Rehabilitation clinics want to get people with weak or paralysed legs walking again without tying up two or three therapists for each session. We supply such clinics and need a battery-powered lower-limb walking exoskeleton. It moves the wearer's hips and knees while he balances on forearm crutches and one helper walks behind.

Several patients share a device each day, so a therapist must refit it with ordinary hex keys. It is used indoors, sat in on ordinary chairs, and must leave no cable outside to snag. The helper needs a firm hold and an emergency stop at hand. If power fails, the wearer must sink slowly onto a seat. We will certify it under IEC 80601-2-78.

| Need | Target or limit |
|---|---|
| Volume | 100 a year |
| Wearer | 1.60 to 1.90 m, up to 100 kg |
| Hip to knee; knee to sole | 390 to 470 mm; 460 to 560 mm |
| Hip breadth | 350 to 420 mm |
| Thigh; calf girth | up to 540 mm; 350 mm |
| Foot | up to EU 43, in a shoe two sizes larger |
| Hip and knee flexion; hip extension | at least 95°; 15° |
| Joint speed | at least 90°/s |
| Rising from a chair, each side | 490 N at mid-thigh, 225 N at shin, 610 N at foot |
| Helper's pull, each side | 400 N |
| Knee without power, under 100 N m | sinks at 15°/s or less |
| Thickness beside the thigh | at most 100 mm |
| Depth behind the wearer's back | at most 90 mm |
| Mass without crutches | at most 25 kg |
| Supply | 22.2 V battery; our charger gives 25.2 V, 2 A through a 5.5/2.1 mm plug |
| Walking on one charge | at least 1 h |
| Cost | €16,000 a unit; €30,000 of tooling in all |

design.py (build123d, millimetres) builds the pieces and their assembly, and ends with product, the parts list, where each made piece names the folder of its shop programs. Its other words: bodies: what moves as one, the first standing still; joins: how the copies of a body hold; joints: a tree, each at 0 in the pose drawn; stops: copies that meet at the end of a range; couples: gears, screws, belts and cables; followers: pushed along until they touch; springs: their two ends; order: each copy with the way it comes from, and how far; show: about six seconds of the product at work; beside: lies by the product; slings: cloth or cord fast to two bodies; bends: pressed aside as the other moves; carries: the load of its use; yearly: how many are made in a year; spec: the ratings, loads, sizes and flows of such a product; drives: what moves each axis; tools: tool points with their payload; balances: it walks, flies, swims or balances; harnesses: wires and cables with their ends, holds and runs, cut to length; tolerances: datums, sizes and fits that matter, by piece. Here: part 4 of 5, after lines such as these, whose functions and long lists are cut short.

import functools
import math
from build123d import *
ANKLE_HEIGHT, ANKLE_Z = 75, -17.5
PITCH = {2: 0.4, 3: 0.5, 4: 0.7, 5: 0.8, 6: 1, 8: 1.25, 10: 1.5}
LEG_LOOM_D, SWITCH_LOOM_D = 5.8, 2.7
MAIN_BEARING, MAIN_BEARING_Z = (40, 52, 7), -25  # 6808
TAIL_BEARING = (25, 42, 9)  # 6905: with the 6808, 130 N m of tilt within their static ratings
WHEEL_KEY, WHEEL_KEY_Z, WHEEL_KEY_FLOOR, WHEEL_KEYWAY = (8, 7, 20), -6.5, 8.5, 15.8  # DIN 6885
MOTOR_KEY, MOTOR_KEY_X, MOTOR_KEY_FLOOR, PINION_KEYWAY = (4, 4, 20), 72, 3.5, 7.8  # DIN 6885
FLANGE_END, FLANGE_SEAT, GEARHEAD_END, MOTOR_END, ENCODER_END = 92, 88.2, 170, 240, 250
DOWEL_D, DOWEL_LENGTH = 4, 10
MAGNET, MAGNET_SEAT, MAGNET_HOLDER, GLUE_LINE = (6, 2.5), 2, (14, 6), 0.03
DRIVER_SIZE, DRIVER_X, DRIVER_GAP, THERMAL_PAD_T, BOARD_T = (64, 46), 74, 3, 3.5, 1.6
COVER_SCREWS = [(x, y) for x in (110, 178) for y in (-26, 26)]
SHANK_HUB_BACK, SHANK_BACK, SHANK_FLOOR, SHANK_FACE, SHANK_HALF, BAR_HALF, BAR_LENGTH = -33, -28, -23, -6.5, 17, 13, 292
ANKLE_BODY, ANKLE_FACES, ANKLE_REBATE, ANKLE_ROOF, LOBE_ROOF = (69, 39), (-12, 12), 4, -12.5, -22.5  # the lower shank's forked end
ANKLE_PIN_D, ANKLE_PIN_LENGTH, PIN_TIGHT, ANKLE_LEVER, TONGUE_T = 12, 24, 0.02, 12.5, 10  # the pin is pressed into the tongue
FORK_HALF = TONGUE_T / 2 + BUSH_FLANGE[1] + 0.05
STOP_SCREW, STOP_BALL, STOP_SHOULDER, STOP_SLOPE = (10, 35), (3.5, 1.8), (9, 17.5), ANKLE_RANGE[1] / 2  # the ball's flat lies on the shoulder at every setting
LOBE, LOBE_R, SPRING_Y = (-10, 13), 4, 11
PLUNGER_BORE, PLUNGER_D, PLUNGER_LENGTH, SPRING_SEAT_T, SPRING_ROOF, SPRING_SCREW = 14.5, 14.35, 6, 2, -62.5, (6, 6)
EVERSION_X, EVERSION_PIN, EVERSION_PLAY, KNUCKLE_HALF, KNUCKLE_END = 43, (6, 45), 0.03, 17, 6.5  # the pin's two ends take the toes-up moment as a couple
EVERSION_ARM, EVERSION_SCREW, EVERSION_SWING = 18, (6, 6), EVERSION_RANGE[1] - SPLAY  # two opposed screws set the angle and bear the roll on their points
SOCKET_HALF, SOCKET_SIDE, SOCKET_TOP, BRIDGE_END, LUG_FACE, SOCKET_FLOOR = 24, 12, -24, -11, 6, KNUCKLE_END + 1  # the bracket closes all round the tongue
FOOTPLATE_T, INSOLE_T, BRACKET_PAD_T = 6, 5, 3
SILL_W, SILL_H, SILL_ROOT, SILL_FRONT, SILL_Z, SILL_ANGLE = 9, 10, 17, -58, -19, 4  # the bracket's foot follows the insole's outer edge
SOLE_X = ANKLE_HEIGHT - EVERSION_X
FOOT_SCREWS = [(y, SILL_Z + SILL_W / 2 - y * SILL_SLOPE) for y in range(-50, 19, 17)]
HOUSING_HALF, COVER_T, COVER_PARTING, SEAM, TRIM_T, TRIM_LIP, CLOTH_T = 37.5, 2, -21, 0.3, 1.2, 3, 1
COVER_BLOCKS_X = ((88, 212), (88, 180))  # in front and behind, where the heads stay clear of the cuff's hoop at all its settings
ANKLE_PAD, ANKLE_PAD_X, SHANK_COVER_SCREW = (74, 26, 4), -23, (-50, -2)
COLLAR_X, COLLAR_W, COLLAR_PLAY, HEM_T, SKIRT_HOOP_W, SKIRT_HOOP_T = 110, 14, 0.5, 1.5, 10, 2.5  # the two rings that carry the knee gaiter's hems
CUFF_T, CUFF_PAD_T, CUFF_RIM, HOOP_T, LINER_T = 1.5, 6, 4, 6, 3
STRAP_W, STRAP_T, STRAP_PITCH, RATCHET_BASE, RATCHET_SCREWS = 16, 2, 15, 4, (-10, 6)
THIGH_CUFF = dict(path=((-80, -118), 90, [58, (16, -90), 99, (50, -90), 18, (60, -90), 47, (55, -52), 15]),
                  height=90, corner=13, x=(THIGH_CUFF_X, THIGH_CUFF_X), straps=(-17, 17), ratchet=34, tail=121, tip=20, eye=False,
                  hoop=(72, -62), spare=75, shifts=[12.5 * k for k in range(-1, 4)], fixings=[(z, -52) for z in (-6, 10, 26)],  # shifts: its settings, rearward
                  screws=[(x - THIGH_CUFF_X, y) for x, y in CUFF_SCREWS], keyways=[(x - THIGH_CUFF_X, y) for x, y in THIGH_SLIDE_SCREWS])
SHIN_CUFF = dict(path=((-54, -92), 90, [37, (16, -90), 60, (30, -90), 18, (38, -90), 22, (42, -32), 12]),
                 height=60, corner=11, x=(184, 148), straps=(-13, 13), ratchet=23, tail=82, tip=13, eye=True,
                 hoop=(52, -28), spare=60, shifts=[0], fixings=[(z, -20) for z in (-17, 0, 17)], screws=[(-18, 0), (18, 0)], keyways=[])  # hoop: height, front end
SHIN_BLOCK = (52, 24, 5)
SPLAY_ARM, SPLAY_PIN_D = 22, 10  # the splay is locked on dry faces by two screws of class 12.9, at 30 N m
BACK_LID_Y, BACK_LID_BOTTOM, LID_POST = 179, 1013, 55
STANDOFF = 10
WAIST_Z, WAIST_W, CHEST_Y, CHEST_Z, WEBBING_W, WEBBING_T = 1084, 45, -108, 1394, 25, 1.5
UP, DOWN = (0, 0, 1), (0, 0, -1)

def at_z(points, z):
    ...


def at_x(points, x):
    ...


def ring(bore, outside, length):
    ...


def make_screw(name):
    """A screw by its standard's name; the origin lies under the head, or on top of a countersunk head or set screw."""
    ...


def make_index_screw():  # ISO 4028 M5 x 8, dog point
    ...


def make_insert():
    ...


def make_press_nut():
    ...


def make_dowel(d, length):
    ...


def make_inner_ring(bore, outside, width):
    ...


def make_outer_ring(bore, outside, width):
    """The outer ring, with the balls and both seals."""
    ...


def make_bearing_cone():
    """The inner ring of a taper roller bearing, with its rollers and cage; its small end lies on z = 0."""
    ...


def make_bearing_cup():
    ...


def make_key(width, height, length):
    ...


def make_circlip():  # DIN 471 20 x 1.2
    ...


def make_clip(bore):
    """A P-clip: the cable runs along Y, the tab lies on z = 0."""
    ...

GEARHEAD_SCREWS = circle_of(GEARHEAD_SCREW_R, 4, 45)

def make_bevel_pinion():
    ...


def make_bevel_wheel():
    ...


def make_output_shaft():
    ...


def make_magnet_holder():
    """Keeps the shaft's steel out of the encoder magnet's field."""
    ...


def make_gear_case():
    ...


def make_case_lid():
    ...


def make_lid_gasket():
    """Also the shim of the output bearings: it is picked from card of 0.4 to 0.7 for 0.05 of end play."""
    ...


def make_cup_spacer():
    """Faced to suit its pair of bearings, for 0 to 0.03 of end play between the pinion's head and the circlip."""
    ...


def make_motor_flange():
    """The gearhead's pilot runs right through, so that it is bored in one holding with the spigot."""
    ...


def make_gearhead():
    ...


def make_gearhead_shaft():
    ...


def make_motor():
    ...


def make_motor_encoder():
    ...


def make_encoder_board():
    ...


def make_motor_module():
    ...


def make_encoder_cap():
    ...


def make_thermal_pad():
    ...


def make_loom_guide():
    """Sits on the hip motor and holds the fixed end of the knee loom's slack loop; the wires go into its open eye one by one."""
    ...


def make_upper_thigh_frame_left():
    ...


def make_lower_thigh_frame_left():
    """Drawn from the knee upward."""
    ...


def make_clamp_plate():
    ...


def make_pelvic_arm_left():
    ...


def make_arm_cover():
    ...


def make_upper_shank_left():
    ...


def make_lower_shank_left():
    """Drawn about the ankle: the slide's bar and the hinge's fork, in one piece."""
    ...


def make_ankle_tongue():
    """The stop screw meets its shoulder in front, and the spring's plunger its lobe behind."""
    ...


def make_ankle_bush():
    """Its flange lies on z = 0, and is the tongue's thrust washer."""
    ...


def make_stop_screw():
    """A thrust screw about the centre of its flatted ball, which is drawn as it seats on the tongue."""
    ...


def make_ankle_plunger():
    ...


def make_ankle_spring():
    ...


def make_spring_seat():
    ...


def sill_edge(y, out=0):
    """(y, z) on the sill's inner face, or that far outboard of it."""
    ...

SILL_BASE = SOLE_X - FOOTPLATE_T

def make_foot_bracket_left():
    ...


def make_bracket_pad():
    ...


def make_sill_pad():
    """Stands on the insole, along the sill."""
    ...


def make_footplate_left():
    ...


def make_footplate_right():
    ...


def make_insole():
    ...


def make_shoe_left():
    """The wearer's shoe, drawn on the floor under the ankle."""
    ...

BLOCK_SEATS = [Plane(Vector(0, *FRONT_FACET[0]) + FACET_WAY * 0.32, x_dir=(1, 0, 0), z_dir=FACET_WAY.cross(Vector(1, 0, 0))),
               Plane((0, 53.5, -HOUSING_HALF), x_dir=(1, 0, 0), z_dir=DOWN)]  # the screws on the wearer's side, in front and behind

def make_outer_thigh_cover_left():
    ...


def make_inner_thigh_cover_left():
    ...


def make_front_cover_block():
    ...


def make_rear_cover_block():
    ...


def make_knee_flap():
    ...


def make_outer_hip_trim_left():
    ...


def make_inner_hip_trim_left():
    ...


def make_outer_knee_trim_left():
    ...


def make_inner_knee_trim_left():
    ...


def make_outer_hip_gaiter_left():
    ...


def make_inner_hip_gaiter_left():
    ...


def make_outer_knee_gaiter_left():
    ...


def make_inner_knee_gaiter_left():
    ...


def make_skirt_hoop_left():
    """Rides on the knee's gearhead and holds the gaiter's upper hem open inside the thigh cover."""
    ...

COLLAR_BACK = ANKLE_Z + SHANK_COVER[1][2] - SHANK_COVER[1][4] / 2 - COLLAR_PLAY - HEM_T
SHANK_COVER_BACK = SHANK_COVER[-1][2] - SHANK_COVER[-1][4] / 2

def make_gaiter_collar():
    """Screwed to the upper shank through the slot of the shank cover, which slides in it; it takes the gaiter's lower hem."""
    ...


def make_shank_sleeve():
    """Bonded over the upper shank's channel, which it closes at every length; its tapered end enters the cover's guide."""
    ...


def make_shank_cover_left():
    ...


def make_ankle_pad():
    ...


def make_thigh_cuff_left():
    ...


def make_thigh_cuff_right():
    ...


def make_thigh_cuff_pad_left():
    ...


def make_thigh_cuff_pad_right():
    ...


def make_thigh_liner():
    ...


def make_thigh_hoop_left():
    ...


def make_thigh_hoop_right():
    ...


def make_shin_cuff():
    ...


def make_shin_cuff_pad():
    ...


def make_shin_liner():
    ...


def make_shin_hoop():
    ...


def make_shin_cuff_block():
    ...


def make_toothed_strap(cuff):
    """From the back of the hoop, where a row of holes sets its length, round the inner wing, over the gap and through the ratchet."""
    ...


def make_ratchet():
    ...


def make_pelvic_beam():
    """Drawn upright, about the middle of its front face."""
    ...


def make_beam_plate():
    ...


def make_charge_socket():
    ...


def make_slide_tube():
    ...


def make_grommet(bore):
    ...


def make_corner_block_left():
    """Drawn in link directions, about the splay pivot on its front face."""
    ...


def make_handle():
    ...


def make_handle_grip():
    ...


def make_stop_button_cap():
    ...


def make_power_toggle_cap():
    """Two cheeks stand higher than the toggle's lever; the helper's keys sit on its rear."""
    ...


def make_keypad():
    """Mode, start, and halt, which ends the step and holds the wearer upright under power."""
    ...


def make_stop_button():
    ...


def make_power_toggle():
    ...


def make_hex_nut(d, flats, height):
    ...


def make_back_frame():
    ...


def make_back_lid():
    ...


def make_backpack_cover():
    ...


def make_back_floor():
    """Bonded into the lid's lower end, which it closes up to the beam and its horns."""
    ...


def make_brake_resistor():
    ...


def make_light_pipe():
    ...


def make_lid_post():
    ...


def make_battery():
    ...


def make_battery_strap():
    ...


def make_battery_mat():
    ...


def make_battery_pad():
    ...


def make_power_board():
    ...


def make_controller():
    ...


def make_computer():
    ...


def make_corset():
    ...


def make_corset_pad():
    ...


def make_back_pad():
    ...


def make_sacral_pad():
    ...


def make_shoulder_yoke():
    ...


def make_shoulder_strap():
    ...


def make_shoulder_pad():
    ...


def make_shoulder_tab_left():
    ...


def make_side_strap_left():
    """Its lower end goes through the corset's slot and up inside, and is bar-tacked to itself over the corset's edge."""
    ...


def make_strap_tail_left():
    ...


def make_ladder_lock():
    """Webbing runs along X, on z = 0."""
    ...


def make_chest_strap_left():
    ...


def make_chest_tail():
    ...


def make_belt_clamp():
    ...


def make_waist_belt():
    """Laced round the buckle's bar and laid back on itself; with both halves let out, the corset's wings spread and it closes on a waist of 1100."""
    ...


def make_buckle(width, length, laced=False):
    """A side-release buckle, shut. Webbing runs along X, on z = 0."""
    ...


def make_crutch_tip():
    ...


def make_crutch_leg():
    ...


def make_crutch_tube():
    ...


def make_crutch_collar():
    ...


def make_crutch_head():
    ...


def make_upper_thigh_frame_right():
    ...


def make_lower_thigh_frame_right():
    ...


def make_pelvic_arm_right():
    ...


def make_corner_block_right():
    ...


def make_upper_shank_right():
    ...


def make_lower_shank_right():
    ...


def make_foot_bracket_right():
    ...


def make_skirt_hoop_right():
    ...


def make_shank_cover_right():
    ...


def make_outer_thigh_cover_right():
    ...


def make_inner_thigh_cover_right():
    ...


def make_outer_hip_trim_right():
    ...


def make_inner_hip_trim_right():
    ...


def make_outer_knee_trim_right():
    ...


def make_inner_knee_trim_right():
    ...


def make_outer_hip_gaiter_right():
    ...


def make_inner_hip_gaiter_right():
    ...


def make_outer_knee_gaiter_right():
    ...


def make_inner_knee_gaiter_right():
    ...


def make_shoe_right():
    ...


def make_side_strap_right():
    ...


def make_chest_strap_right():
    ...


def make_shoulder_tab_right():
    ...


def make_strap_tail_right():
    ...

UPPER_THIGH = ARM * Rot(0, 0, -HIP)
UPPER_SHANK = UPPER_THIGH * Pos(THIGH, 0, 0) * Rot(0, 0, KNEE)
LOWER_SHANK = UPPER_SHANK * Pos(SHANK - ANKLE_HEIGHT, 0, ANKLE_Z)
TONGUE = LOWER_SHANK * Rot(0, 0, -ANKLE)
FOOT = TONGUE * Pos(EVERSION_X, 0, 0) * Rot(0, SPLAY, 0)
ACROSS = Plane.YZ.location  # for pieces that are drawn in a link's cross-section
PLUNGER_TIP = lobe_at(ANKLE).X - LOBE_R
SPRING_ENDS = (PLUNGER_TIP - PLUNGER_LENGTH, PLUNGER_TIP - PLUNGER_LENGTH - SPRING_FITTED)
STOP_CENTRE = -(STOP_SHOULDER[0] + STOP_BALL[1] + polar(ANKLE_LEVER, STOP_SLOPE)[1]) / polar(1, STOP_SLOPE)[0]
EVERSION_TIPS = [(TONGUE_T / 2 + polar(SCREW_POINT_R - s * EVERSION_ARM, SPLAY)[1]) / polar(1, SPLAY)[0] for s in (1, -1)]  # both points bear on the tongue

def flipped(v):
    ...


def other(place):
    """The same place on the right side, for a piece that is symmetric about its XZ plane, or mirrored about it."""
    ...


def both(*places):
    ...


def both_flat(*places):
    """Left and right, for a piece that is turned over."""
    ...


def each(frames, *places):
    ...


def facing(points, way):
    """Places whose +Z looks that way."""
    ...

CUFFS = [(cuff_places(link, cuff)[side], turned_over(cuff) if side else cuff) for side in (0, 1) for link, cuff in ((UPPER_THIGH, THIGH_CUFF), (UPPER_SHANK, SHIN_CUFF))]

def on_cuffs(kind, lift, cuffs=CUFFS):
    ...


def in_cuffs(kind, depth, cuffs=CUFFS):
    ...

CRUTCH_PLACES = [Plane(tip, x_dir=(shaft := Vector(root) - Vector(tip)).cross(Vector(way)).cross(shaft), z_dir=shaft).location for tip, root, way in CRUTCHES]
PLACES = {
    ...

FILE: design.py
    "Cover screw": each([UPPER_THIGH], *facing(at_z(COVER_SCREWS, -HOUSING_HALF), DOWN)),
    "Block screw": each([UPPER_THIGH], *[Pos(x, 0, 0) * seat.location for seat, spots in zip(BLOCK_SEATS, COVER_BLOCKS_X) for x in spots]),
    # shanks, ankles and feet
    "Upper shank left": [UPPER_SHANK],
    "Upper shank right": [other(UPPER_SHANK)],
    "Lower shank left": [LOWER_SHANK],
    "Lower shank right": [other(LOWER_SHANK)],
    "Shank cover left": [LOWER_SHANK],
    "Shank cover right": [other(LOWER_SHANK)],
    "Shank sleeve": [p * Rot(0, 0, 180 * k) for k, p in enumerate(both(UPPER_SHANK * Pos(0, 0, ANKLE_Z) * ACROSS))],
    "Shank cover screw": each([LOWER_SHANK], *facing([(*SHANK_COVER_SCREW, SHANK_COVER_BACK)], DOWN)),
    "Ankle pad": both(LOWER_SHANK * Pos(ANKLE_PAD_X, 0, SHANK_COVER_BACK - ANKLE_PAD[2])),
    "Gaiter collar": both_flat(UPPER_SHANK * Pos(COLLAR_X, 0, 0) * ACROSS),
    "Collar screw": each([UPPER_SHANK], *facing([(COLLAR_X, 0, COLLAR_BACK)], DOWN)),
    "Ankle pin": both(LOWER_SHANK * Pos(0, 0, (sum(ANKLE_FACES) - ANKLE_PIN_LENGTH) / 2)),
    "Ankle bush": each([LOWER_SHANK], *facing([(0, 0, -FORK_HALF)], UP), *facing([(0, 0, FORK_HALF)], DOWN)),
    "Ankle tongue": both_flat(TONGUE),
    "Ankle plunger": each([LOWER_SHANK], *facing([(PLUNGER_TIP, SPRING_Y, 0)], (-1, 0, 0))),
    "Ankle spring": each([LOWER_SHANK], *facing([(SPRING_ENDS[0], SPRING_Y, 0)], (-1, 0, 0))),
    "Spring seat": each([LOWER_SHANK], *facing([(SPRING_ENDS[1], SPRING_Y, 0)], (-1, 0, 0))),
    "Spring screw": each([LOWER_SHANK], *facing([(SPRING_ENDS[1] - SPRING_SEAT_T - SPRING_SCREW[1], ANKLE_LEVER, 0)], (-1, 0, 0))),
    "Ankle stop screw": both(LOWER_SHANK * Plane((STOP_CENTRE, -ANKLE_LEVER, 0), x_dir=(0, 1, 0), z_dir=(-1, 0, 0)).location),
    "Foot bracket left": [FOOT],
    "Foot bracket right": [other(FOOT)],
    "Bracket pad": both_flat(FOOT * Plane.XZ.location),
    "Sill pad": both_flat(FOOT * Pos(SILL_BASE - INSOLE_T, *sill_edge((SOCKET_HALF + SILL_FRONT) / 2)) * Rot(-SILL_ANGLE, 180, 0) * Pos(0, 0, BRACKET_PAD_T / 2)),
    "Eversion pin": each([FOOT], *facing([(0, -EVERSION_PIN[1] / 2, 0)], (0, 1, 0))),
    "Eversion screw": each([FOOT], *[Plane((-EVERSION_ARM, 0, s * (tip + EVERSION_SCREW[1])), z_dir=(0, 0, s)).location for s, tip in zip((1, -1), EVERSION_TIPS)]),
    "Footplate left": [both_flat(FOOT * Pos(SOLE_X - FOOTPLATE_T / 2, 0, 0) * ACROSS)[0]],
    "Footplate right": [both_flat(FOOT * Pos(SOLE_X - FOOTPLATE_T / 2, 0, 0) * ACROSS)[1]],
    "Footplate screw": each([FOOT], *facing(at_x(FOOT_SCREWS, SOLE_X), (1, 0, 0))),
    "Insole": both_flat(FOOT * Pos(SOLE_X - FOOTPLATE_T - INSOLE_T / 2, 0, 0) * ACROSS),
    "Shoe left": [Pos(FOOT.position.X, FOOT.position.Y, 0)],
    "Shoe right": [other(Pos(FOOT.position.X, FOOT.position.Y, 0))],
    # cuffs
    "Thigh cuff left": [CUFFS[0][0]],
    "Thigh cuff pad left": [CUFFS[0][0]],
    "Thigh cuff right": [CUFFS[2][0]],
    "Thigh cuff pad right": [CUFFS[2][0]],
    "Thigh hoop left": [CUFFS[0][0]],
    "Thigh hoop right": [CUFFS[2][0]],
    "Thigh cuff screw": in_cuffs("screws", 0, CUFFS[0::2]),
    "Thigh strap": [place * Pos(0, 0, z) for place, cuff in CUFFS[0::2] for z in cuff["straps"]],
    "Shin cuff": [place for place, _ in CUFFS[1::2]],
    "Shin cuff pad": [place for place, _ in CUFFS[1::2]],
    "Shin hoop": [place for place, _ in CUFFS[1::2]],
    "Shin cuff screw": in_cuffs("screws", 0, CUFFS[1::2]),
    "Shin strap": [place * Pos(0, 0, z) for place, cuff in CUFFS[1::2] for z in cuff["straps"]],
    "Shin cuff block": [both(UPPER_SHANK * Pos(x, 0, SHANK_BACK - SHIN_BLOCK[2]))[side] for side, x in enumerate(SHIN_CUFF["x"])],
    "Ratchet": on_cuffs("ratchets", 0),
    "Thigh liner": in_cuffs("liner", CUFF_T, CUFFS[0::2]),
    "Shin liner": in_cuffs("liner", CUFF_T, CUFFS[1::2]),
    "Ratchet screw": [place * Pos(x, 0, 0) for place in in_cuffs("ratchets", CUFF_T + LINER_T) for x in RATCHET_SCREWS],
    "Shell screw": in_cuffs("fixings", CUFF_T),
    "Strap screw": on_cuffs("roots", HOOP_T + STRAP_T),
    # crutches
    "Crutch tip": CRUTCH_PLACES,
    "Crutch leg": CRUTCH_PLACES,
    "Crutch tube": CRUTCH_PLACES,
    "Crutch collar": CRUTCH_PLACES,
    "Crutch head": CRUTCH_PLACES,
}


def copies(name, piece):
    return [place * piece for place in PLACES[name]]


if __name__ == "__main__":
    assembly = Compound(children=[
        *copies("Pelvic beam", make_pelvic_beam()),  # Pelvic beam
        *copies("Beam plate", make_beam_plate()),  # Beam plate
        *copies("Beam plate screw", make_screw("ISO7380 M4x10")),  # Beam plate screw
        *copies("Charge socket", make_charge_socket()),  # Charge socket
        *copies("Width screw", make_screw("ISO4762 M6x35")),  # Width screw
        *copies("Slide tube", make_slide_tube()),  # Slide tube
        *copies("Tube screw", make_index_screw()),  # Tube screw
        *copies("Tube circlip", make_circlip()),  # Tube circlip
        *copies("Loom grommet", make_grommet(LEG_LOOM_D)),  # Loom grommet
        *copies("Switch grommet", make_grommet(SWITCH_LOOM_D)),  # Switch grommet
        *copies("Corner block left", make_corner_block_left()),  # Corner block left
        *copies("Corner block right", make_corner_block_right()),  # Corner block right
        *copies("Splay pin", make_dowel(SPLAY_PIN_D, 26)),  # Splay pin
        *copies("Splay washer", ring(8.4, 16, 1.6)),  # Splay washer
        *copies("Splay screw", make_screw("ISO4762 M8x50")),  # Splay screw
        *copies("Pelvic arm left", make_pelvic_arm_left()),  # Pelvic arm left
        *copies("Pelvic arm right", make_pelvic_arm_right()),  # Pelvic arm right
        *copies("Arm cover", make_arm_cover()),  # Arm cover
        *copies("Arm cover screw", make_screw("ISO7380 M3x6")),  # Arm cover screw
        *copies("Handle", make_handle()),  # Handle
        *copies("Handle washer", ring(5.3, 10, 1)),  # Handle washer
        *copies("Handle screw", make_screw("ISO4762 M5x35")),  # Handle screw
        *copies("Handle grip", make_handle_grip()),  # Handle grip
        *copies("Stop button cap", make_stop_button_cap()),  # Stop button cap
        *copies("Power toggle cap", make_power_toggle_cap()),  # Power toggle cap
        *copies("Stop button", make_stop_button()),  # Stop button
        *copies("Stop button nut", ring(16, 20, 4)),  # Stop button nut
        *copies("Power toggle", make_power_toggle()),  # Power toggle
        *copies("Power toggle nut", make_hex_nut(6, 8, 2)),  # Power toggle nut
        *copies("Keypad", make_keypad()),  # Keypad
        *copies("Back frame", make_back_frame()),  # Back frame
        *copies("Back frame screw", make_screw("ISO7380 M5x12")),  # Back frame screw
        *copies("Horn screw", make_screw("ISO10642 M4x10")),  # Horn screw
        *copies("Press nut", make_press_nut()),  # Press nut
        *copies("Standoff", ring(3, 4.2, STANDOFF)),  # Standoff
        *copies("Power board", make_power_board()),  # Power board
        *copies("Controller", make_controller()),  # Controller
        *copies("Computer", make_computer()),  # Computer
        *copies("Board screw", make_screw("ISO4762 M3x6")),  # Board screw
        *copies("Battery mat", make_battery_mat()),  # Battery mat
        *copies("Battery", make_battery()),  # Battery
        *copies("Battery pad", make_battery_pad()),  # Battery pad
        *copies("Battery strap", make_battery_strap()),  # Battery strap
        *copies("Battery stud", ring(0, 4, 12)),  # Battery stud
        *copies("Battery nut", make_hex_nut(4, 7, 5)),  # Battery nut
        *copies("Lid post", make_lid_post()),  # Lid post
        *copies("Lid post screw", make_screw("ISO10642 M4x10")),  # Lid post screw
        *copies("Back lid", make_back_lid()),  # Back lid
        *copies("Back floor", make_back_floor()),  # Back floor
        *copies("Brake resistor", make_brake_resistor()),  # Brake resistor
        *copies("Resistor screw", make_screw("ISO10642 M4x12")),  # Resistor screw

        *copies("Resistor nut", make_hex_nut(4, 7, 5)),  # Resistor nut
        *copies("Back lid screw", make_screw("ISO7380 M4x8")),  # Back lid screw
        *copies("Light pipe", make_light_pipe()),  # Light pipe
        *copies("Backpack cover", make_backpack_cover()),  # Backpack cover
        *copies("Corset", make_corset()),  # Corset
        *copies("Corset pad", make_corset_pad()),  # Corset pad
        *copies("Corset screw", make_screw("ISO7380 M4x8")),  # Corset screw
        *copies("Back pad", make_back_pad()),  # Back pad
        *copies("Sacral pad", make_sacral_pad()),  # Sacral pad
        *copies("Shoulder yoke", make_shoulder_yoke()),  # Shoulder yoke
        *copies("Yoke screw", make_screw("ISO7380 M4x12")),  # Yoke screw
        *copies("Yoke insert", make_insert()),  # Yoke insert
        *copies("Shoulder strap", make_shoulder_strap()),  # Shoulder strap
        *copies("Shoulder pad", make_shoulder_pad()),  # Shoulder pad
        *copies("Shoulder washer", ring(4.3, 9, 0.8)),  # Shoulder washer
        *copies("Shoulder screw", make_screw("ISO7380 M4x10")),  # Shoulder screw
        *copies("Shoulder tab left", make_shoulder_tab_left()),  # Shoulder tab left
        *copies("Shoulder tab right", make_shoulder_tab_right()),  # Shoulder tab right
        *copies("Side strap left", make_side_strap_left()),  # Side strap left
        *copies("Side strap right", make_side_strap_right()),  # Side strap right
        *copies("Strap tail left", make_strap_tail_left()),  # Strap tail left
        *copies("Strap tail right", make_strap_tail_right()),  # Strap tail right
        *copies("Chest strap left", make_chest_strap_left()),  # Chest strap left
        *copies("Chest strap right", make_chest_strap_right()),  # Chest strap right
        *copies("Chest tail", make_chest_tail()),  # Chest tail
        *copies("Ladder lock", make_ladder_lock()),  # Ladder lock
        *copies("Chest buckle", make_buckle(WEBBING_W, 44)),  # Chest buckle
        *copies("Waist belt", make_waist_belt()),  # Waist belt
        *copies("Belt clamp", make_belt_clamp()),  # Belt clamp
        *copies("Belt screw", make_screw("ISO10642 M4x8")),  # Belt screw
        *copies("Waist buckle", make_buckle(WAIST_W, 62, laced=True)),  # Waist buckle
        *copies("Gear case", make_gear_case()),  # Gear case
        *copies("Case lid", make_case_lid()),  # Case lid
        *copies("Lid gasket", make_lid_gasket()),  # Lid gasket
        *copies("Lid screw", make_screw("ISO10642 M3x10")),  # Lid screw
        *copies("Bevel pinion", make_bevel_pinion()),  # Bevel pinion
        *copies("Bevel wheel", make_bevel_wheel()),  # Bevel wheel
        *copies("Output shaft", make_output_shaft()),  # Output shaft
        *copies("Wheel key", make_key(*WHEEL_KEY)),  # Wheel key
        *copies("Main bearing inner ring", make_inner_ring(*MAIN_BEARING)),  # Main bearing inner ring
        *copies("Main bearing outer ring", make_outer_ring(*MAIN_BEARING)),  # Main bearing outer ring
        *copies("Tail bearing inner ring", make_inner_ring(*TAIL_BEARING)),  # Tail bearing inner ring
        *copies("Tail bearing outer ring", make_outer_ring(*TAIL_BEARING)),  # Tail bearing outer ring
        *copies("Pinion bearing inner ring", make_bearing_cone()),  # Pinion bearing inner ring
        *copies("Pinion bearing outer ring", make_bearing_cup()),  # Pinion bearing outer ring
        *copies("Cup spacer", make_cup_spacer()),  # Cup spacer
        *copies("Pinion circlip", make_circlip()),  # Pinion circlip
        *copies("Motor flange", make_motor_flange()),  # Motor flange
        *copies("Flange screw", make_screw("ISO4762 M4x16")),  # Flange screw
        *copies("Gearhead screw", make_screw("ISO4762 M5x12")),  # Gearhead screw
        *copies("Gearhead", make_gearhead()),  # Gearhead
        *copies("Gearhead shaft", make_gearhead_shaft()),  # Gearhead shaft
        *copies("Motor", make_motor()),  # Motor
        *copies("Motor encoder", make_motor_encoder()),  # Motor encoder
        *copies("Motor key", make_key(*MOTOR_KEY)),  # Motor key
        *copies("Magnet holder", make_magnet_holder()),  # Magnet holder
        *copies("Encoder magnet", ring(0, *MAGNET)),  # Encoder magnet
        *copies("Encoder board", make_encoder_board()),  # Encoder board
        *copies("Encoder cap", make_encoder_cap()),  # Encoder cap
        *copies("Encoder screw", make_screw("ISO4762 M2x8")),  # Encoder screw
        *copies("Motor module", make_motor_module()),  # Motor module
        *copies("Thermal pad", make_thermal_pad()),  # Thermal pad
        *copies("Module spacer", ring(3.2, 6, DRIVER_GAP)),  # Module spacer
        *copies("Module screw", make_screw("ISO4762 M3x10")),  # Module screw
        *copies("Frame dowel", make_dowel(DOWEL_D, DOWEL_LENGTH)),  # Frame dowel
        *copies("Frame screw", make_screw("ISO10642 M5x20")),  # Frame screw
        *copies("Output dowel", make_dowel(DOWEL_D, DOWEL_LENGTH)),  # Output dowel
        *copies("Output screw", make_screw("ISO4762 M5x10")),  # Output screw
        *copies("Upper thigh frame left", make_upper_thigh_frame_left()),  # Upper thigh frame left
        *copies("Upper thigh frame right", make_upper_thigh_frame_right()),  # Upper thigh frame right
        *copies("Lower thigh frame left", make_lower_thigh_frame_left()),  # Lower thigh frame left
        *copies("Lower thigh frame right", make_lower_thigh_frame_right()),  # Lower thigh frame right
        *copies("Clamp plate", make_clamp_plate()),  # Clamp plate
        *copies("Clamp screw", make_screw("ISO10642 M5x14")),  # Clamp screw
        *copies("Index screw", make_index_screw()),  # Index screw
        *copies("Loom clip", make_clip(LEG_LOOM_D)),  # Loom clip
        *copies("Thigh clip", make_clip(LEG_LOOM_D)),  # Thigh clip
        *copies("Switch clip", make_clip(SWITCH_LOOM_D)),  # Switch clip
        *copies("Back clip washer", ring(3.2, 7, 0.5)),  # Back clip washer
        *copies("Back clip screw", make_screw("ISO7380 M3x5")),  # Back clip screw
        *copies("Clip screw", make_screw("ISO7380 M3x6")),  # Clip screw
        *copies("Loom guide", make_loom_guide()),  # Loom guide
        *copies("Outer thigh cover left", make_outer_thigh_cover_left()),  # Outer thigh cover left
        *copies("Outer thigh cover right", make_outer_thigh_cover_right()),  # Outer thigh cover right
        *copies("Inner thigh cover left", make_inner_thigh_cover_left()),  # Inner thigh cover left
        *copies("Inner thigh cover right", make_inner_thigh_cover_right()),  # Inner thigh cover right
        *copies("Outer hip trim left", make_outer_hip_trim_left()),  # Outer hip trim left
        *copies("Outer hip trim right", make_outer_hip_trim_right()),  # Outer hip trim right
        *copies("Outer hip gaiter left", make_outer_hip_gaiter_left()),  # Outer hip gaiter left
        *copies("Outer hip gaiter right", make_outer_hip_gaiter_right()),  # Outer hip gaiter right
        *copies("Inner hip trim left", make_inner_hip_trim_left()),  # Inner hip trim left
        *copies("Inner hip trim right", make_inner_hip_trim_right()),  # Inner hip trim right
        *copies("Inner hip gaiter left", make_inner_hip_gaiter_left()),  # Inner hip gaiter left
        *copies("Inner hip gaiter right", make_inner_hip_gaiter_right()),  # Inner hip gaiter right
        *copies("Outer knee trim left", make_outer_knee_trim_left()),  # Outer knee trim left
        *copies("Outer knee trim right", make_outer_knee_trim_right()),  # Outer knee trim right
        *copies("Outer knee gaiter left", make_outer_knee_gaiter_left()),  # Outer knee gaiter left
        *copies("Outer knee gaiter right", make_outer_knee_gaiter_right()),  # Outer knee gaiter right
        *copies("Inner knee trim left", make_inner_knee_trim_left()),  # Inner knee trim left
        *copies("Inner knee trim right", make_inner_knee_trim_right()),  # Inner knee trim right
        *copies("Inner knee gaiter left", make_inner_knee_gaiter_left()),  # Inner knee gaiter left
        *copies("Inner knee gaiter right", make_inner_knee_gaiter_right()),  # Inner knee gaiter right
        *copies("Skirt hoop left", make_skirt_hoop_left()),  # Skirt hoop left
        *copies("Skirt hoop right", make_skirt_hoop_right()),  # Skirt hoop right
        *copies("Front cover block", make_front_cover_block()),  # Front cover block
        *copies("Rear cover block", make_rear_cover_block()),  # Rear cover block
        *copies("Knee flap", make_knee_flap()),  # Knee flap
        *copies("Cover screw", make_screw("ISO7380 M4x8")),  # Cover screw
        *copies("Block screw", make_screw("TAPPING 2.9x9.5")),  # Block screw
        *copies("Upper shank left", make_upper_shank_left()),  # Upper shank left
        *copies("Upper shank right", make_upper_shank_right()),  # Upper shank right
        *copies("Lower shank left", make_lower_shank_left()),  # Lower shank left
        *copies("Lower shank right", make_lower_shank_right()),  # Lower shank right
        *copies("Shank cover left", make_shank_cover_left()),  # Shank cover left
        *copies("Shank cover right", make_shank_cover_right()),  # Shank cover right
        *copies("Shank sleeve", make_shank_sleeve()),  # Shank sleeve
        *copies("Shank cover screw", make_screw("ISO7380 M4x10")),  # Shank cover screw
        *copies("Ankle pad", make_ankle_pad()),  # Ankle pad
        *copies("Gaiter collar", make_gaiter_collar()),  # Gaiter collar
        *copies("Collar screw", make_screw("ISO10642 M5x10")),  # Collar screw
        *copies("Ankle pin", make_dowel(ANKLE_PIN_D, ANKLE_PIN_LENGTH)),  # Ankle pin
        *copies("Ankle bush", make_ankle_bush()),  # Ankle bush
        *copies("Ankle tongue", make_ankle_tongue()),  # Ankle tongue
        *copies("Ankle plunger", make_ankle_plunger()),  # Ankle plunger
        *copies("Ankle spring", make_ankle_spring()),  # Ankle spring
        *copies("Spring seat", make_spring_seat()),  # Spring seat
        *copies("Spring screw", make_screw("ISO4026 M6x6")),  # Spring screw
        *copies("Ankle stop screw", make_stop_screw()),  # Ankle stop screw
        *copies("Foot bracket left", make_foot_bracket_left()),  # Foot bracket left
        *copies("Foot bracket right", make_foot_bracket_right()),  # Foot bracket right
        *copies("Bracket pad", make_bracket_pad()),  # Bracket pad
        *copies("Sill pad", make_sill_pad()),  # Sill pad
        *copies("Eversion pin", make_dowel(*EVERSION_PIN)),  # Eversion pin
        *copies("Eversion screw", make_screw("ISO4026 M6x6")),  # Eversion screw
        *copies("Footplate left", make_footplate_left()),  # Footplate left
        *copies("Footplate right", make_footplate_right()),  # Footplate right
        *copies("Footplate screw", make_screw("ISO10642 M5x12")),  # Footplate screw
        *copies("Insole", make_insole()),  # Insole
        *copies("Shoe left", make_shoe_left()),  # Shoe left
        *copies("Shoe right", make_shoe_right()),  # Shoe right
        *copies("Thigh cuff left", make_thigh_cuff_left()),  # Thigh cuff left
        *copies("Thigh cuff pad left", make_thigh_cuff_pad_left()),  # Thigh cuff pad left
        *copies("Thigh cuff right", make_thigh_cuff_right()),  # Thigh cuff right
        *copies("Thigh cuff pad right", make_thigh_cuff_pad_right()),  # Thigh cuff pad right
        *copies("Thigh hoop left", make_thigh_hoop_left()),  # Thigh hoop left
        *copies("Thigh hoop right", make_thigh_hoop_right()),  # Thigh hoop right
        *copies("Thigh cuff screw", make_screw("ISO7380 M5x12")),  # Thigh cuff screw
        *copies("Thigh strap", make_toothed_strap(THIGH_CUFF)),  # Thigh strap
        *copies("Shin cuff", make_shin_cuff()),  # Shin cuff
        *copies("Shin cuff pad", make_shin_cuff_pad()),  # Shin cuff pad
        *copies("Shin hoop", make_shin_hoop()),  # Shin hoop
        *copies("Shin cuff screw", make_screw("ISO7380 M5x16")),  # Shin cuff screw
        *copies("Shin strap", make_toothed_strap(SHIN_CUFF)),  # Shin strap
        *copies("Shin cuff block", make_shin_cuff_block()),  # Shin cuff block
        *copies("Ratchet", make_ratchet()),  # Ratchet
        *copies("Thigh liner", make_thigh_liner()),  # Thigh liner
        *copies("Shin liner", make_shin_liner()),  # Shin liner
        *copies("Ratchet screw", make_screw("ISO10642 M4x8")),  # Ratchet screw
        *copies("Shell screw", make_screw("ISO7380 M4x6")),  # Shell screw
        *copies("Strap screw", make_screw("ISO7380 M4x8")),  # Strap screw
        *copies("Crutch tip", make_crutch_tip()),  # Crutch tip
        *copies("Crutch leg", make_crutch_leg()),  # Crutch leg
        *copies("Crutch tube", make_crutch_tube()),  # Crutch tube
        *copies("Crutch collar", make_crutch_collar()),  # Crutch collar
        *copies("Crutch head", make_crutch_head()),  # Crutch head
    ])


# ================================================================ pieces
BLACK_CLOTH, STRAP_CLOTH, GREY_CLOTH, SHANK_GREY = "#1b1c1f fabric", "#25282d fabric", "#3d3f43 fabric", "#303134 paint"
KNIT = "fabric"  # four-way stretch knit of polyamide with 20% elastane, which doubles its length; the knee's front asks 37% at full flexion, about 10 N on its hems
RED, CUFF_GREY, CRUTCH_GREY, ANODISED = "#ee1c0e paint", "#414246 plastic", "#2a2d30 paint", "#222326 anodised"
GEARMOTOR = "brushless motor 40 mm, 24 V 200 W, with Hall sensors, 500 count encoder and planetary gearbox 52 mm, 113 to 1, 30 N m, 45 peak"
DOWEL, DOG_POINT = "hardened dowel pin ISO 8734 4 m6 x 10", "set screw with dog point ISO 4028 M5 x 8, nylon patch"
FLAT_POINT = "flat-point set screw M6 x 6 with a locking patch"
CRUTCH, TAPER_BEARING = "forearm crutch 740 to 940 mm", "taper roller bearing 32004 X, 20 x 42 x 15"


def made(folder, material, finish, **more):
    return dict(folder=folder, material=material, finish=finish, **more)


def bought(name, material, finish, grams, **more):
    return dict(bought=name, material=material, finish=finish, grams=grams, **more)


def thread(male, d, start, end, pitch=None):
    return {"male": male, "d": d, "pitch": pitch or PITCH[d], "from": start, "to": end}


PIECES = {
    # pelvis
    "Pelvic beam": made("pelvic_beam", "aluminium 6061-T6", ANODISED),
    "Beam plate": made("beam_plate", "aluminium 5052-H32", ANODISED),
    "Beam plate screw": {"bought": "ISO7380 M4x10", "finish": "blackened steel"},
    "Charge socket": bought("dc panel socket 5.5 x 2.1, M8 x 0.75, 30 V 5 A", "brass", "nickel", 5, threads=[thread(True, 8, (0, 0, 0), (0, 0, -9), 0.75)]),
    "Width screw": {"bought": "ISO4762 M6x35", "finish": "blackened steel"},
    "Slide tube": made("slide_tube", "stainless steel 304", "stainless steel"),
    "Tube screw": bought(DOG_POINT, "steel", "blackened steel", 0.8, threads=[thread(True, 5, (0, 0, 0), (0, 0, -5))]),
    "Tube circlip": bought("shaft circlip DIN 471 20 x 1.2", "spring steel", "blackened steel", 1.3, flexible=True),
    "Loom grommet": bought("split cable bush 15 x 5.8", "rubber", "black rubber", 2),
    "Switch grommet": bought("split cable bush 15 x 2.7", "rubber", "black rubber", 2),
    "Corner block left": made("corner_block_left", "aluminium 7075-T6", ANODISED),
    "Corner block right": made("corner_block_right", "aluminium 7075-T6", ANODISED),
    "Splay pin": {"bought": "ISO2338 10x26"},
    "Splay washer": {"bought": "ISO7089 M8"},
    "Splay screw": {"bought": "ISO4762 M8x50", "finish": "blackened steel"},
    "Pelvic arm left": made("pelvic_arm_left", "aluminium 7075-T6", ANODISED),
    "Pelvic arm right": made("pelvic_arm_right", "aluminium 7075-T6", ANODISED),
    "Arm cover": made("arm_cover", "aluminium 5052-H32", ANODISED),
    "Arm cover screw": {"bought": "ISO7380 M3x6", "finish": "blackened steel"},
    "Handle": made("handle", "stainless steel 304", "black paint"),
    "Handle washer": {"bought": "ISO7089 M5"},
    "Handle screw": {"bought": "ISO4762 M5x35", "finish": "blackened steel"},
    "Handle grip": bought("foam rubber grip 22 x 30 x 78", "rubber", "black rubber", 12),
    "Stop button cap": made("stop_button_cap", "PA12", "black plastic"),
    "Power toggle cap": made("power_toggle_cap", "PA12", "black plastic"),
    "Stop button": bought("emergency stop button 16 mm, short body, 30 mm head, twist release, 2 NC", "PA6", "red plastic", 16, threads=[thread(True, 16, (0, 0, 0), (0, 0, -10), 1)]),
    "Stop button nut": bought("ring nut M16 x 1", "brass", "nickel", 3, threads=[thread(False, 16, (0, 0, 0), (0, 0, 4), 1)]),
    "Power toggle": bought("toggle switch M6, on-off, locking lever (pull to switch), 3 A 30 V", "brass", "nickel", 5, threads=[thread(True, 6, (0, 0, -2.5), (0, 0, 6), 0.75)]),
    "Power toggle nut": bought("panel nut M6 x 0.75, 8 across flats", "brass", "nickel", 0.5, threads=[thread(False, 6, (0, 0, 0), (0, 0, 2), 0.75)]),
    "Keypad": bought("self-adhesive membrane keypad 40 x 16, three keys on a resistor ladder, 5 V 10 mA", "PET", "dark grey plastic", 3),
    # back unit
    "Back frame": made("back_frame", "aluminium 5052-H32", ANODISED),
    "Back frame screw": {"bought": "ISO7380 M5x12", "finish": "blackened steel"},
    "Horn screw": {"bought": "ISO10642 M4x10", "finish": "blackened steel"},
    "Press nut": {"bought": "CLINCH M4"},
    "Standoff": {"bought": "STANDOFF M3x10"},
    "Power board": made("power_board", "FR4", "green plastic"),
    "Controller": made("controller", "FR4", "green plastic"),
    "Computer": bought("single-board computer module with WLAN and heat sink, 5 V 1 A", "FR4", "green plastic", 45),
    "Board screw": {"bought": "ISO4762 M3x6", "finish": "blackened steel"},
    "Battery mat": made("battery_mat", "PC", "black plastic"),
    "Battery": bought("lithium-ion pack 6S2P, 22.2 V 6.2 Ah 20 A, with protection board and thermistor", "PVC", "#1f6fc0 plastic", 620),
    "Battery pad": made("battery_pad", "foam", "black rubber"),
    "Battery strap": made("battery_strap", "aluminium 5052-H32", ANODISED),
    "Battery stud": {"bought": "STUD M4x12"},
    "Battery nut": {"bought": "ISO10511 M4"},
    "Lid post": bought("hexagon standoff M4 x 55, tapped at both ends", "aluminium", "aluminium", 6, threads=[thread(False, 4, (0, 0, 0), (0, 0, 10)), thread(False, 4, (0, 0, LID_POST), (0, 0, LID_POST - 10))]),
    "Lid post screw": {"bought": "ISO10642 M4x10", "finish": "blackened steel"},
    "Back lid": made("back_lid", "ABS", "black plastic"),
    "Back floor": made("back_floor", "PA12", "black plastic"),
    "Brake resistor": bought("aluminium-housed braking resistor 4.7 ohm 60 W, 1500 J pulse, with 98 C thermal fuse and leads", "aluminium", "aluminium", 70),
    "Resistor screw": {"bought": "ISO10642 M4x12", "finish": "blackened steel"},
    "Resistor nut": {"bought": "ISO10511 M4"},
    "Back lid screw": {"bought": "ISO7380 M4x8", "finish": "blackened steel"},
    "Light pipe": bought("panel light pipe, 48 long, for a 3 mm hole", "PC", "clear", 0.4),
    "Backpack cover": made("backpack_cover", "fabric", BLACK_CLOTH),
    # corset and harness
    "Corset": made("corset", "ABS", BLACK_CLOTH),
    "Corset pad": made("corset_pad", "foam", BLACK_CLOTH),
    "Corset screw": {"bought": "ISO7380 M4x8", "finish": "blackened steel"},
    "Back pad": made("back_pad", "foam", BLACK_CLOTH),
    "Sacral pad": made("sacral_pad", "foam", BLACK_CLOTH),
    "Shoulder yoke": made("shoulder_yoke", "PA12", "black plastic"),
    "Yoke screw": {"bought": "ISO7380 M4x12", "finish": "blackened steel"},
    "Yoke insert": {"bought": "INSERT M4x6"},
    "Shoulder strap": made("shoulder_strap", "fabric", STRAP_CLOTH),
    "Shoulder pad": made("shoulder_pad", "foam", BLACK_CLOTH),
    "Shoulder washer": {"bought": "ISO7089 M4"},
    "Shoulder screw": {"bought": "ISO7380 M4x10", "finish": "blackened steel"},
    "Shoulder tab left": bought("polyester webbing 25 mm, hot cut to 50", "fabric", STRAP_CLOTH, 2),
    "Shoulder tab right": bought("polyester webbing 25 mm, hot cut to 50", "fabric", STRAP_CLOTH, 2),
    "Side strap left": bought("polyester webbing 25 mm, hot cut to 280", "fabric", STRAP_CLOTH, 8),
    "Side strap right": bought("polyester webbing 25 mm, hot cut to 280", "fabric", STRAP_CLOTH, 8),
    "Strap tail left": bought("polyester webbing 25 mm, hot cut to 135", "fabric", STRAP_CLOTH, 4),
    "Strap tail right": bought("polyester webbing 25 mm, hot cut to 135", "fabric", STRAP_CLOTH, 4),
    "Chest strap left": bought("polyester webbing 25 mm, hot cut to 140", "fabric", STRAP_CLOTH, 4),
    "Chest strap right": bought("polyester webbing 25 mm, hot cut to 140", "fabric", STRAP_CLOTH, 4),
    "Chest tail": bought("polyester webbing 25 mm, hot cut to 175", "fabric", STRAP_CLOTH, 5),
    "Ladder lock": bought("ladder lock 25 mm", "acetal (POM)", "black plastic", 5),
    "Chest buckle": bought("low side-release buckle for 25 mm webbing", "acetal (POM)", "black plastic", 9),
    "Waist belt": bought("polyester webbing 45 mm, hot cut to 530", "fabric", STRAP_CLOTH, 27),
    "Belt clamp": made("belt_clamp", "stainless steel 304", "stainless steel"),
    "Belt screw": {"bought": "ISO10642 M4x8", "finish": "blackened steel"},
    "Waist buckle": bought("low side-release buckle for 45 mm webbing", "acetal (POM)", "black plastic", 24),
    # joint drives: left hip, left knee, right hip, right knee
    "Gear case": made("gear_case", "aluminium 6061-T6", "aluminium"),
    "Case lid": made("case_lid", "aluminium 6061-T6", "aluminium"),
    "Lid gasket": made("lid_gasket", "card", "grey plastic"),
    "Lid screw": {"bought": "ISO10642 M3x10", "finish": "blackened steel"},
    "Bevel pinion": made("bevel_pinion", "case-hardening steel 16MnCr5", "steel"),
    "Bevel wheel": made("bevel_wheel", "case-hardening steel 16MnCr5", "steel"),
    "Output shaft": made("output_shaft", "alloy steel 42CrMo4", "blackened steel"),
    "Wheel key": bought("parallel key DIN6885 A 8 x 7 x 20, steel C45", "steel C45", "steel", 8),
    "Main bearing inner ring": bought("sealed thin ball bearing 6808-2RS, 40 x 52 x 7", "bearing steel", "ground steel", 13),
    "Main bearing outer ring": bought("sealed thin ball bearing 6808-2RS, 40 x 52 x 7", "bearing steel", "ground steel", 19),
    "Tail bearing inner ring": bought("sealed thin ball bearing 6905-2RS, 25 x 42 x 9", "bearing steel", "ground steel", 15),
    "Tail bearing outer ring": bought("sealed thin ball bearing 6905-2RS, 25 x 42 x 9", "bearing steel", "ground steel", 27),
    "Pinion bearing inner ring": bought(TAPER_BEARING, "bearing steel", "ground steel", 65),
    "Pinion bearing outer ring": bought(TAPER_BEARING, "bearing steel", "ground steel", 33),
    "Cup spacer": made("cup_spacer", "aluminium 6061-T6", "aluminium"),
    "Pinion circlip": bought("shaft circlip DIN 471 20 x 1.2, groove 19 x 1.3", "spring steel", "blackened steel", 1.3, flexible=True),
    "Motor flange": made("motor_flange", "aluminium 6061-T6", "aluminium"),
    "Flange screw": {"bought": "ISO4762 M4x16", "finish": "blackened steel"},
    "Gearhead screw": {"bought": "ISO4762 M5x12", "finish": "blackened steel"},
    "Gearhead": bought(GEARMOTOR, "steel", "steel", 720, threads=[thread(False, 5, (FLANGE_END, y, z), (FLANGE_END + 10, y, z)) for y, z in GEARHEAD_SCREWS]),
    "Gearhead shaft": bought(GEARMOTOR, "steel", "ground steel", 50),
    "Motor": bought(GEARMOTOR, "steel", "black paint", 440),
    "Motor encoder": bought(GEARMOTOR, "PA6", "grey plastic", 15),
    "Motor key": bought("parallel key DIN6885 A 4 x 4 x 20, steel C45", "steel C45", "steel", 2.4),
    "Magnet holder": made("magnet_holder", "aluminium 6061-T6", "aluminium"),
    "Encoder magnet": bought("diametral neodymium magnet 6 x 2.5", "steel", "nickel", 0.5),
    "Encoder board": made("encoder_board", "FR4", "green plastic"),
    "Encoder cap": made("encoder_cap", "PA12", "black plastic"),
    "Encoder screw": {"bought": "ISO4762 M2x8", "finish": "blackened steel"},
    "Motor module": made("motor_module", "FR4", "green plastic"),
    "Thermal pad": made("thermal_pad", "silicone", "grey rubber"),
    "Module spacer": bought("nylon spacer 3.2 x 6 x 3", "PA6", "white plastic", 0.1),
    "Module screw": {"bought": "ISO4762 M3x10", "finish": "blackened steel"},
    "Frame dowel": bought(DOWEL, "bearing steel", "ground steel", 1),
    "Frame screw": {"bought": "ISO10642 M5x20", "finish": "blackened steel"},
    "Output dowel": bought(DOWEL, "bearing steel", "ground steel", 1),
    "Output screw": {"bought": "ISO4762 M5x10", "finish": "blackened steel"},
    # thighs
    "Upper thigh frame left": made("upper_thigh_frame_left", "aluminium 7075-T6", ANODISED),
    "Upper thigh frame right": made("upper_thigh_frame_right", "aluminium 7075-T6", ANODISED),
    "Lower thigh frame left": made("lower_thigh_frame_left", "aluminium 7075-T6", ANODISED),
    "Lower thigh frame right": made("lower_thigh_frame_right", "aluminium 7075-T6", ANODISED),
    "Clamp plate": made("clamp_plate", "stainless steel 304", "stainless steel"),
    "Clamp screw": {"bought": "ISO10642 M5x14", "finish": "blackened steel"},
    "Index screw": bought(DOG_POINT, "steel", "blackened steel", 0.8, threads=[thread(True, 5, (0, 0, 0), (0, 0, -5))]),
    "Loom clip": bought("nylon P-clip for 5.8 mm, M3", "PA6", "black plastic", 0.5),
    "Thigh clip": bought("nylon P-clip for 5.8 mm, M3", "PA6", "black plastic", 0.5),
    "Switch clip": bought("nylon P-clip for 2.7 mm, M3", "PA6", "black plastic", 0.4),
    "Back clip washer": {"bought": "ISO7089 M3"},
    "Back clip screw": {"bought": "ISO7380 M3x5", "finish": "blackened steel"},
    "Clip screw": {"bought": "ISO7380 M3x6", "finish": "blackened steel"},
    "Loom guide": made("loom_guide", "PA12", "black plastic"),
    "Outer thigh cover left": made("outer_thigh_cover_left", "ABS", GREY_CLOTH),
    "Outer thigh cover right": made("outer_thigh_cover_right", "ABS", GREY_CLOTH),
    "Inner thigh cover left": made("inner_thigh_cover_left", "ABS", GREY_CLOTH),
    "Inner thigh cover right": made("inner_thigh_cover_right", "ABS", GREY_CLOTH),
    "Outer hip trim left": made("outer_hip_trim_left", "PA12", RED),
    "Outer hip trim right": made("outer_hip_trim_right", "PA12", RED),
    "Outer hip gaiter left": made("outer_hip_gaiter_left", KNIT, BLACK_CLOTH),
    "Outer hip gaiter right": made("outer_hip_gaiter_right", KNIT, BLACK_CLOTH),
    "Inner hip trim left": made("inner_hip_trim_left", "PA12", RED),
    "Inner hip trim right": made("inner_hip_trim_right", "PA12", RED),
    "Inner hip gaiter left": made("inner_hip_gaiter_left", KNIT, BLACK_CLOTH),
    "Inner hip gaiter right": made("inner_hip_gaiter_right", KNIT, BLACK_CLOTH),
    "Outer knee trim left": made("outer_knee_trim_left", "PA12", RED),
    "Outer knee trim right": made("outer_knee_trim_right", "PA12", RED),
    "Outer knee gaiter left": made("outer_knee_gaiter_left", KNIT, BLACK_CLOTH),
    "Outer knee gaiter right": made("outer_knee_gaiter_right", KNIT, BLACK_CLOTH),
    "Inner knee trim left": made("inner_knee_trim_left", "PA12", RED),
    "Inner knee trim right": made("inner_knee_trim_right", "PA12", RED),
    "Inner knee gaiter left": made("inner_knee_gaiter_left", KNIT, BLACK_CLOTH),
    "Inner knee gaiter right": made("inner_knee_gaiter_right", KNIT, BLACK_CLOTH),
    "Skirt hoop left": made("skirt_hoop_left", "PA12", "black plastic"),
    "Skirt hoop right": made("skirt_hoop_right", "PA12", "black plastic"),
    "Front cover block": made("front_cover_block", "PA12", "black plastic"),
    "Rear cover block": made("rear_cover_block", "PA12", "black plastic"),
    "Knee flap": made("knee_flap", "rubber", "black rubber"),
    "Cover screw": {"bought": "ISO7380 M4x8", "finish": "blackened steel"},
    "Block screw": {"bought": "TAPPING 2.9x9.5", "finish": "blackened steel"},
    # shanks, ankles and feet
    "Upper shank left": made("upper_shank_left", "aluminium 7075-T6", ANODISED),
    "Upper shank right": made("upper_shank_right", "aluminium 7075-T6", ANODISED),
    "Lower shank left": made("lower_shank_left", "aluminium 7075-T6", ANODISED),
    "Lower shank right": made("lower_shank_right", "aluminium 7075-T6", ANODISED),
    "Shank cover left": made("shank_cover_left", "PA12", SHANK_GREY),
    "Shank cover right": made("shank_cover_right", "PA12", SHANK_GREY),
    "Shank sleeve": made("shank_sleeve", "PA12", SHANK_GREY),
    "Shank cover screw": {"bought": "ISO7380 M4x10", "finish": "blackened steel"},
    "Ankle pad": made("ankle_pad", "foam", BLACK_CLOTH),
    "Gaiter collar": made("gaiter_collar", "PA12", "black plastic"),
    "Collar screw": {"bought": "ISO10642 M5x10", "finish": "blackened steel"},
    "Ankle pin": bought("hardened dowel pin ISO 8734 12 m6 x 24", "bearing steel", "ground steel", 21),
    "Ankle bush": bought("flanged composite bush 12 x 14 x 7, flange 20", "mild steel strip with sintered bronze and PTFE lining", "tin-plated steel", 3.4),
    "Ankle tongue": made("ankle_tongue", "alloy steel 42CrMo4", "blackened steel"),
    "Ankle plunger": made("ankle_plunger", "alloy steel 42CrMo4", "ground steel"),
    "Ankle spring": made("ankle_spring", "spring steel", "steel"),
    "Spring seat": made("spring_seat", "stainless steel 304", "stainless steel"),
    "Spring screw": bought(FLAT_POINT, "steel", "blackened steel", 0.8, threads=[thread(True, SPRING_SCREW[0], (0, 0, 0), (0, 0, -SPRING_SCREW[1]))]),
    "Ankle stop screw": bought("ball-ended thrust screw M10 x 35, flat-faced ball, 18 kN, locking patch", "steel", "blackened steel", 16,
                               threads=[thread(True, STOP_SCREW[0], (0, 0, STOP_SCREW[1] - STOP_BALL[1]), (0, 0, 0))]),
    "Foot bracket left": made("foot_bracket_left", "alloy steel 42CrMo4", "blackened steel"),
    "Foot bracket right": made("foot_bracket_right", "alloy steel 42CrMo4", "blackened steel"),
    "Bracket pad": made("bracket_pad", "foam", BLACK_CLOTH),
    "Sill pad": made("sill_pad", "foam", BLACK_CLOTH),
    "Eversion pin": bought("hardened dowel pin ISO 8734 6 m6 x 45", "bearing steel", "ground steel", 10),
    "Eversion screw": bought(FLAT_POINT, "steel", "blackened steel", 0.8, threads=[thread(True, EVERSION_SCREW[0], (0, 0, 0), (0, 0, -EVERSION_SCREW[1]))]),
    "Footplate left": made("footplate_left", "aluminium 7075-T6", ANODISED),
    "Footplate right": made("footplate_right", "aluminium 7075-T6", ANODISED),
    "Footplate screw": {"bought": "ISO10642 M5x12", "finish": "blackened steel"},
    "Insole": made("insole", "foam", "dark grey plastic"),
    "Shoe left": bought("the wearer's canvas shoe", "fabric", BLACK_CLOTH, 380, prop=True),
    "Shoe right": bought("the wearer's canvas shoe", "fabric", BLACK_CLOTH, 380, prop=True),
    # cuffs
    "Thigh cuff left": made("thigh_cuff_left", "PC-ABS", CUFF_GREY, flexible=True),
    "Thigh cuff pad left": made("thigh_cuff_pad_left", "foam", BLACK_CLOTH),
    "Thigh cuff right": made("thigh_cuff_right", "PC-ABS", CUFF_GREY, flexible=True),
    "Thigh cuff pad right": made("thigh_cuff_pad_right", "foam", BLACK_CLOTH),
    "Thigh hoop left": made("thigh_hoop_left", "aluminium 6061-T6", ANODISED),
    "Thigh hoop right": made("thigh_hoop_right", "aluminium 6061-T6", ANODISED),
    "Thigh cuff screw": {"bought": "ISO7380 M5x12", "finish": "blackened steel"},
    "Thigh strap": bought("toothed strap 16 x 430, with six fixing holes", "TPU", "black plastic", 15),
    "Shin cuff": made("shin_cuff", "PC-ABS", CUFF_GREY, flexible=True),
    "Shin cuff pad": made("shin_cuff_pad", "foam", BLACK_CLOTH),
    "Shin hoop": made("shin_hoop", "aluminium 6061-T6", ANODISED),
    "Shin cuff screw": {"bought": "ISO7380 M5x16", "finish": "blackened steel"},
    "Shin strap": bought("toothed strap 16 x 300, with five fixing holes", "TPU", "black plastic", 11),
    "Shin cuff block": made("shin_cuff_block", "aluminium 6061-T6", ANODISED),
    "Ratchet": bought("ratchet buckle for 16 mm toothed strap", "PA6-GF30", "black plastic", 14, threads=[thread(False, 4, (x, 0, 0), (x, 0, RATCHET_BASE)) for x in RATCHET_SCREWS]),
    "Thigh liner": made("thigh_liner", "PC-ABS", CUFF_GREY),
    "Shin liner": made("shin_liner", "PC-ABS", CUFF_GREY),
    "Ratchet screw": {"bought": "ISO10642 M4x8", "finish": "blackened steel"},
    "Shell screw": {"bought": "ISO7380 M4x6", "finish": "blackened steel"},
    "Strap screw": {"bought": "ISO7380 M4x8", "finish": "blackened steel"},
    # crutches
    "Crutch tip": bought(CRUTCH, "rubber", "black rubber", 55),
    "Crutch leg": bought(CRUTCH, "aluminium", CRUTCH_GREY, 105),
    "Crutch tube": bought(CRUTCH, "aluminium", CRUTCH_GREY, 130),
    "Crutch collar": bought(CRUTCH, "PA6", "black plastic", 10),
    "Crutch head": bought(CRUTCH, "PP", "black plastic", 315),
}

# ================================================================ copies by name
SIDES = ("left", "right")


def every(*names):
    return [f"{name}-{k + 1}" for name in names for k in range(len(PLACES[name]))]


def share(name, k, owners):
    count = len(PLACES[name]) // owners
    return every(name)[k * count:(k + 1) * count]


def of_side(side, *names):
    return [copy for name in names for copy in (share(name, side, 2) if name in PLACES else every(f"{name} {SIDES[side]}"))]


def of_unit(k, *names):
    """Copies of one of the four drives, slides or cuffs: left upper, left lower, right upper, right lower."""
    return [copy for name in names for copy in share(name, k, 4)]


def place_of(copy):
    name, _, number = copy.rpartition("-")
    return PLACES[name][int(number) - 1]


def point(frame, *local, side=0):
    at = (frame * Pos(*local)).position
    return flipped(at) if side else at


def way(frame, *local, side=0):
    return (point(frame, *local, side=side) - point(frame, 0, 0, 0, side=side)).normalized()


# ================================================================ bodies
ON_CASE = ("Gear case", "Case lid", "Lid gasket", "Lid screw", "Main bearing outer ring", "Tail bearing outer ring", "Pinion bearing outer ring", "Cup spacer", "Motor flange",
           "Flange screw", "Gearhead screw", "Gearhead", "Motor", "Motor encoder", "Encoder board", "Encoder cap", "Encoder screw", "Motor module", "Thermal pad",
           "Module spacer", "Module screw", "Frame dowel", "Frame screw")
ON_PINION = ("Bevel pinion", "Pinion bearing inner ring", "Pinion circlip", "Gearhead shaft", "Motor key")
ON_OUTPUT = ("Output shaft", "Bevel wheel", "Wheel key", "Main bearing inner ring", "Tail bearing inner ring", "Magnet holder", "Encoder magnet", "Output dowel", "Output screw")
ON_CUFF = ("Ratchet", "Ratchet screw", "Shell screw", "Strap screw")

def leg_bodies(side):
    own, upper, lower = functools.partial(of_side, side), functools.partial(of_unit, 2 * side), functools.partial(of_unit, 2 * side + 1)
    bodies = {
        "corner": own("Corner block", "Slide tube", "Tube screw", "Tube circlip", "Loom grommet", "Switch grommet", "Handle", "Handle washer", "Handle screw", "Handle grip")
        + every(*[("Stop button", "Power toggle")[side] + part for part in ("", " cap", " nut")]) + every("Keypad") * side,
        "arm": own("Pelvic arm", "Splay pin", "Splay washer", "Splay screw", "Arm cover", "Arm cover screw") + upper(*ON_OUTPUT) + [own("Loom clip")[1], own("Clip screw")[0]],
        "thigh": own("Upper thigh frame", "Loom guide", "Outer thigh cover", "Inner thigh cover", "Front cover block", "Rear cover block", "Knee flap", "Cover screw", "Block screw",
                     *[f"{face} {part}" for face in ("Outer", "Inner") for part in ("hip trim", "knee trim", "hip gaiter")],
                     "Thigh cuff", "Thigh cuff pad", "Thigh cuff screw", "Thigh strap", "Thigh hoop", "Thigh liner")
        + upper(*ON_CASE, *ON_CUFF, "Clamp plate", "Clamp screw") + own("Loom clip")[2:] + own("Clip screw")[1:2],
        "hip pinion": upper(*ON_PINION),
        "thigh index": upper("Index screw"),
        "lower thigh": own("Lower thigh frame", "Thigh clip", "Skirt hoop", "Outer knee gaiter", "Inner knee gaiter") + lower(*ON_CASE) + own("Clip screw")[2:],
        "knee pinion": lower(*ON_PINION),
        "shank": own("Upper shank", "Shank sleeve", "Gaiter collar", "Collar screw", "Shin cuff", "Shin cuff pad", "Shin cuff screw", "Shin strap", "Shin hoop", "Shin liner", "Shin cuff block")
        + lower(*ON_OUTPUT, *ON_CUFF, "Clamp plate", "Clamp screw"),
        "shank index": lower("Index screw"),
        "lower shank": own("Lower shank", "Shank cover", "Shank cover screw", "Ankle pad", "Ankle bush", "Ankle spring", "Spring seat", "Spring screw", "Ankle stop screw"),
        "plunger": own("Ankle plunger"),
        "tongue": own("Ankle tongue", "Ankle pin"),
        "foot": own("Foot bracket", "Bracket pad", "Sill pad", "Eversion pin", "Footplate", "Footplate screw", "Insole", "Shoe"),
        "outer setter": own("Eversion screw")[:1],
        "inner setter": own("Eversion screw")[1:]}
    return {f"{SIDES[side]} {name}": members for name, members in bodies.items()}


# ================================================================ joins
def joined(first, second, how):
    """Joins copies one to one, or several of the first to one of the second."""
    return [[copy, second[k * len(second) // len(first)], how] for k, copy in enumerate(first)]
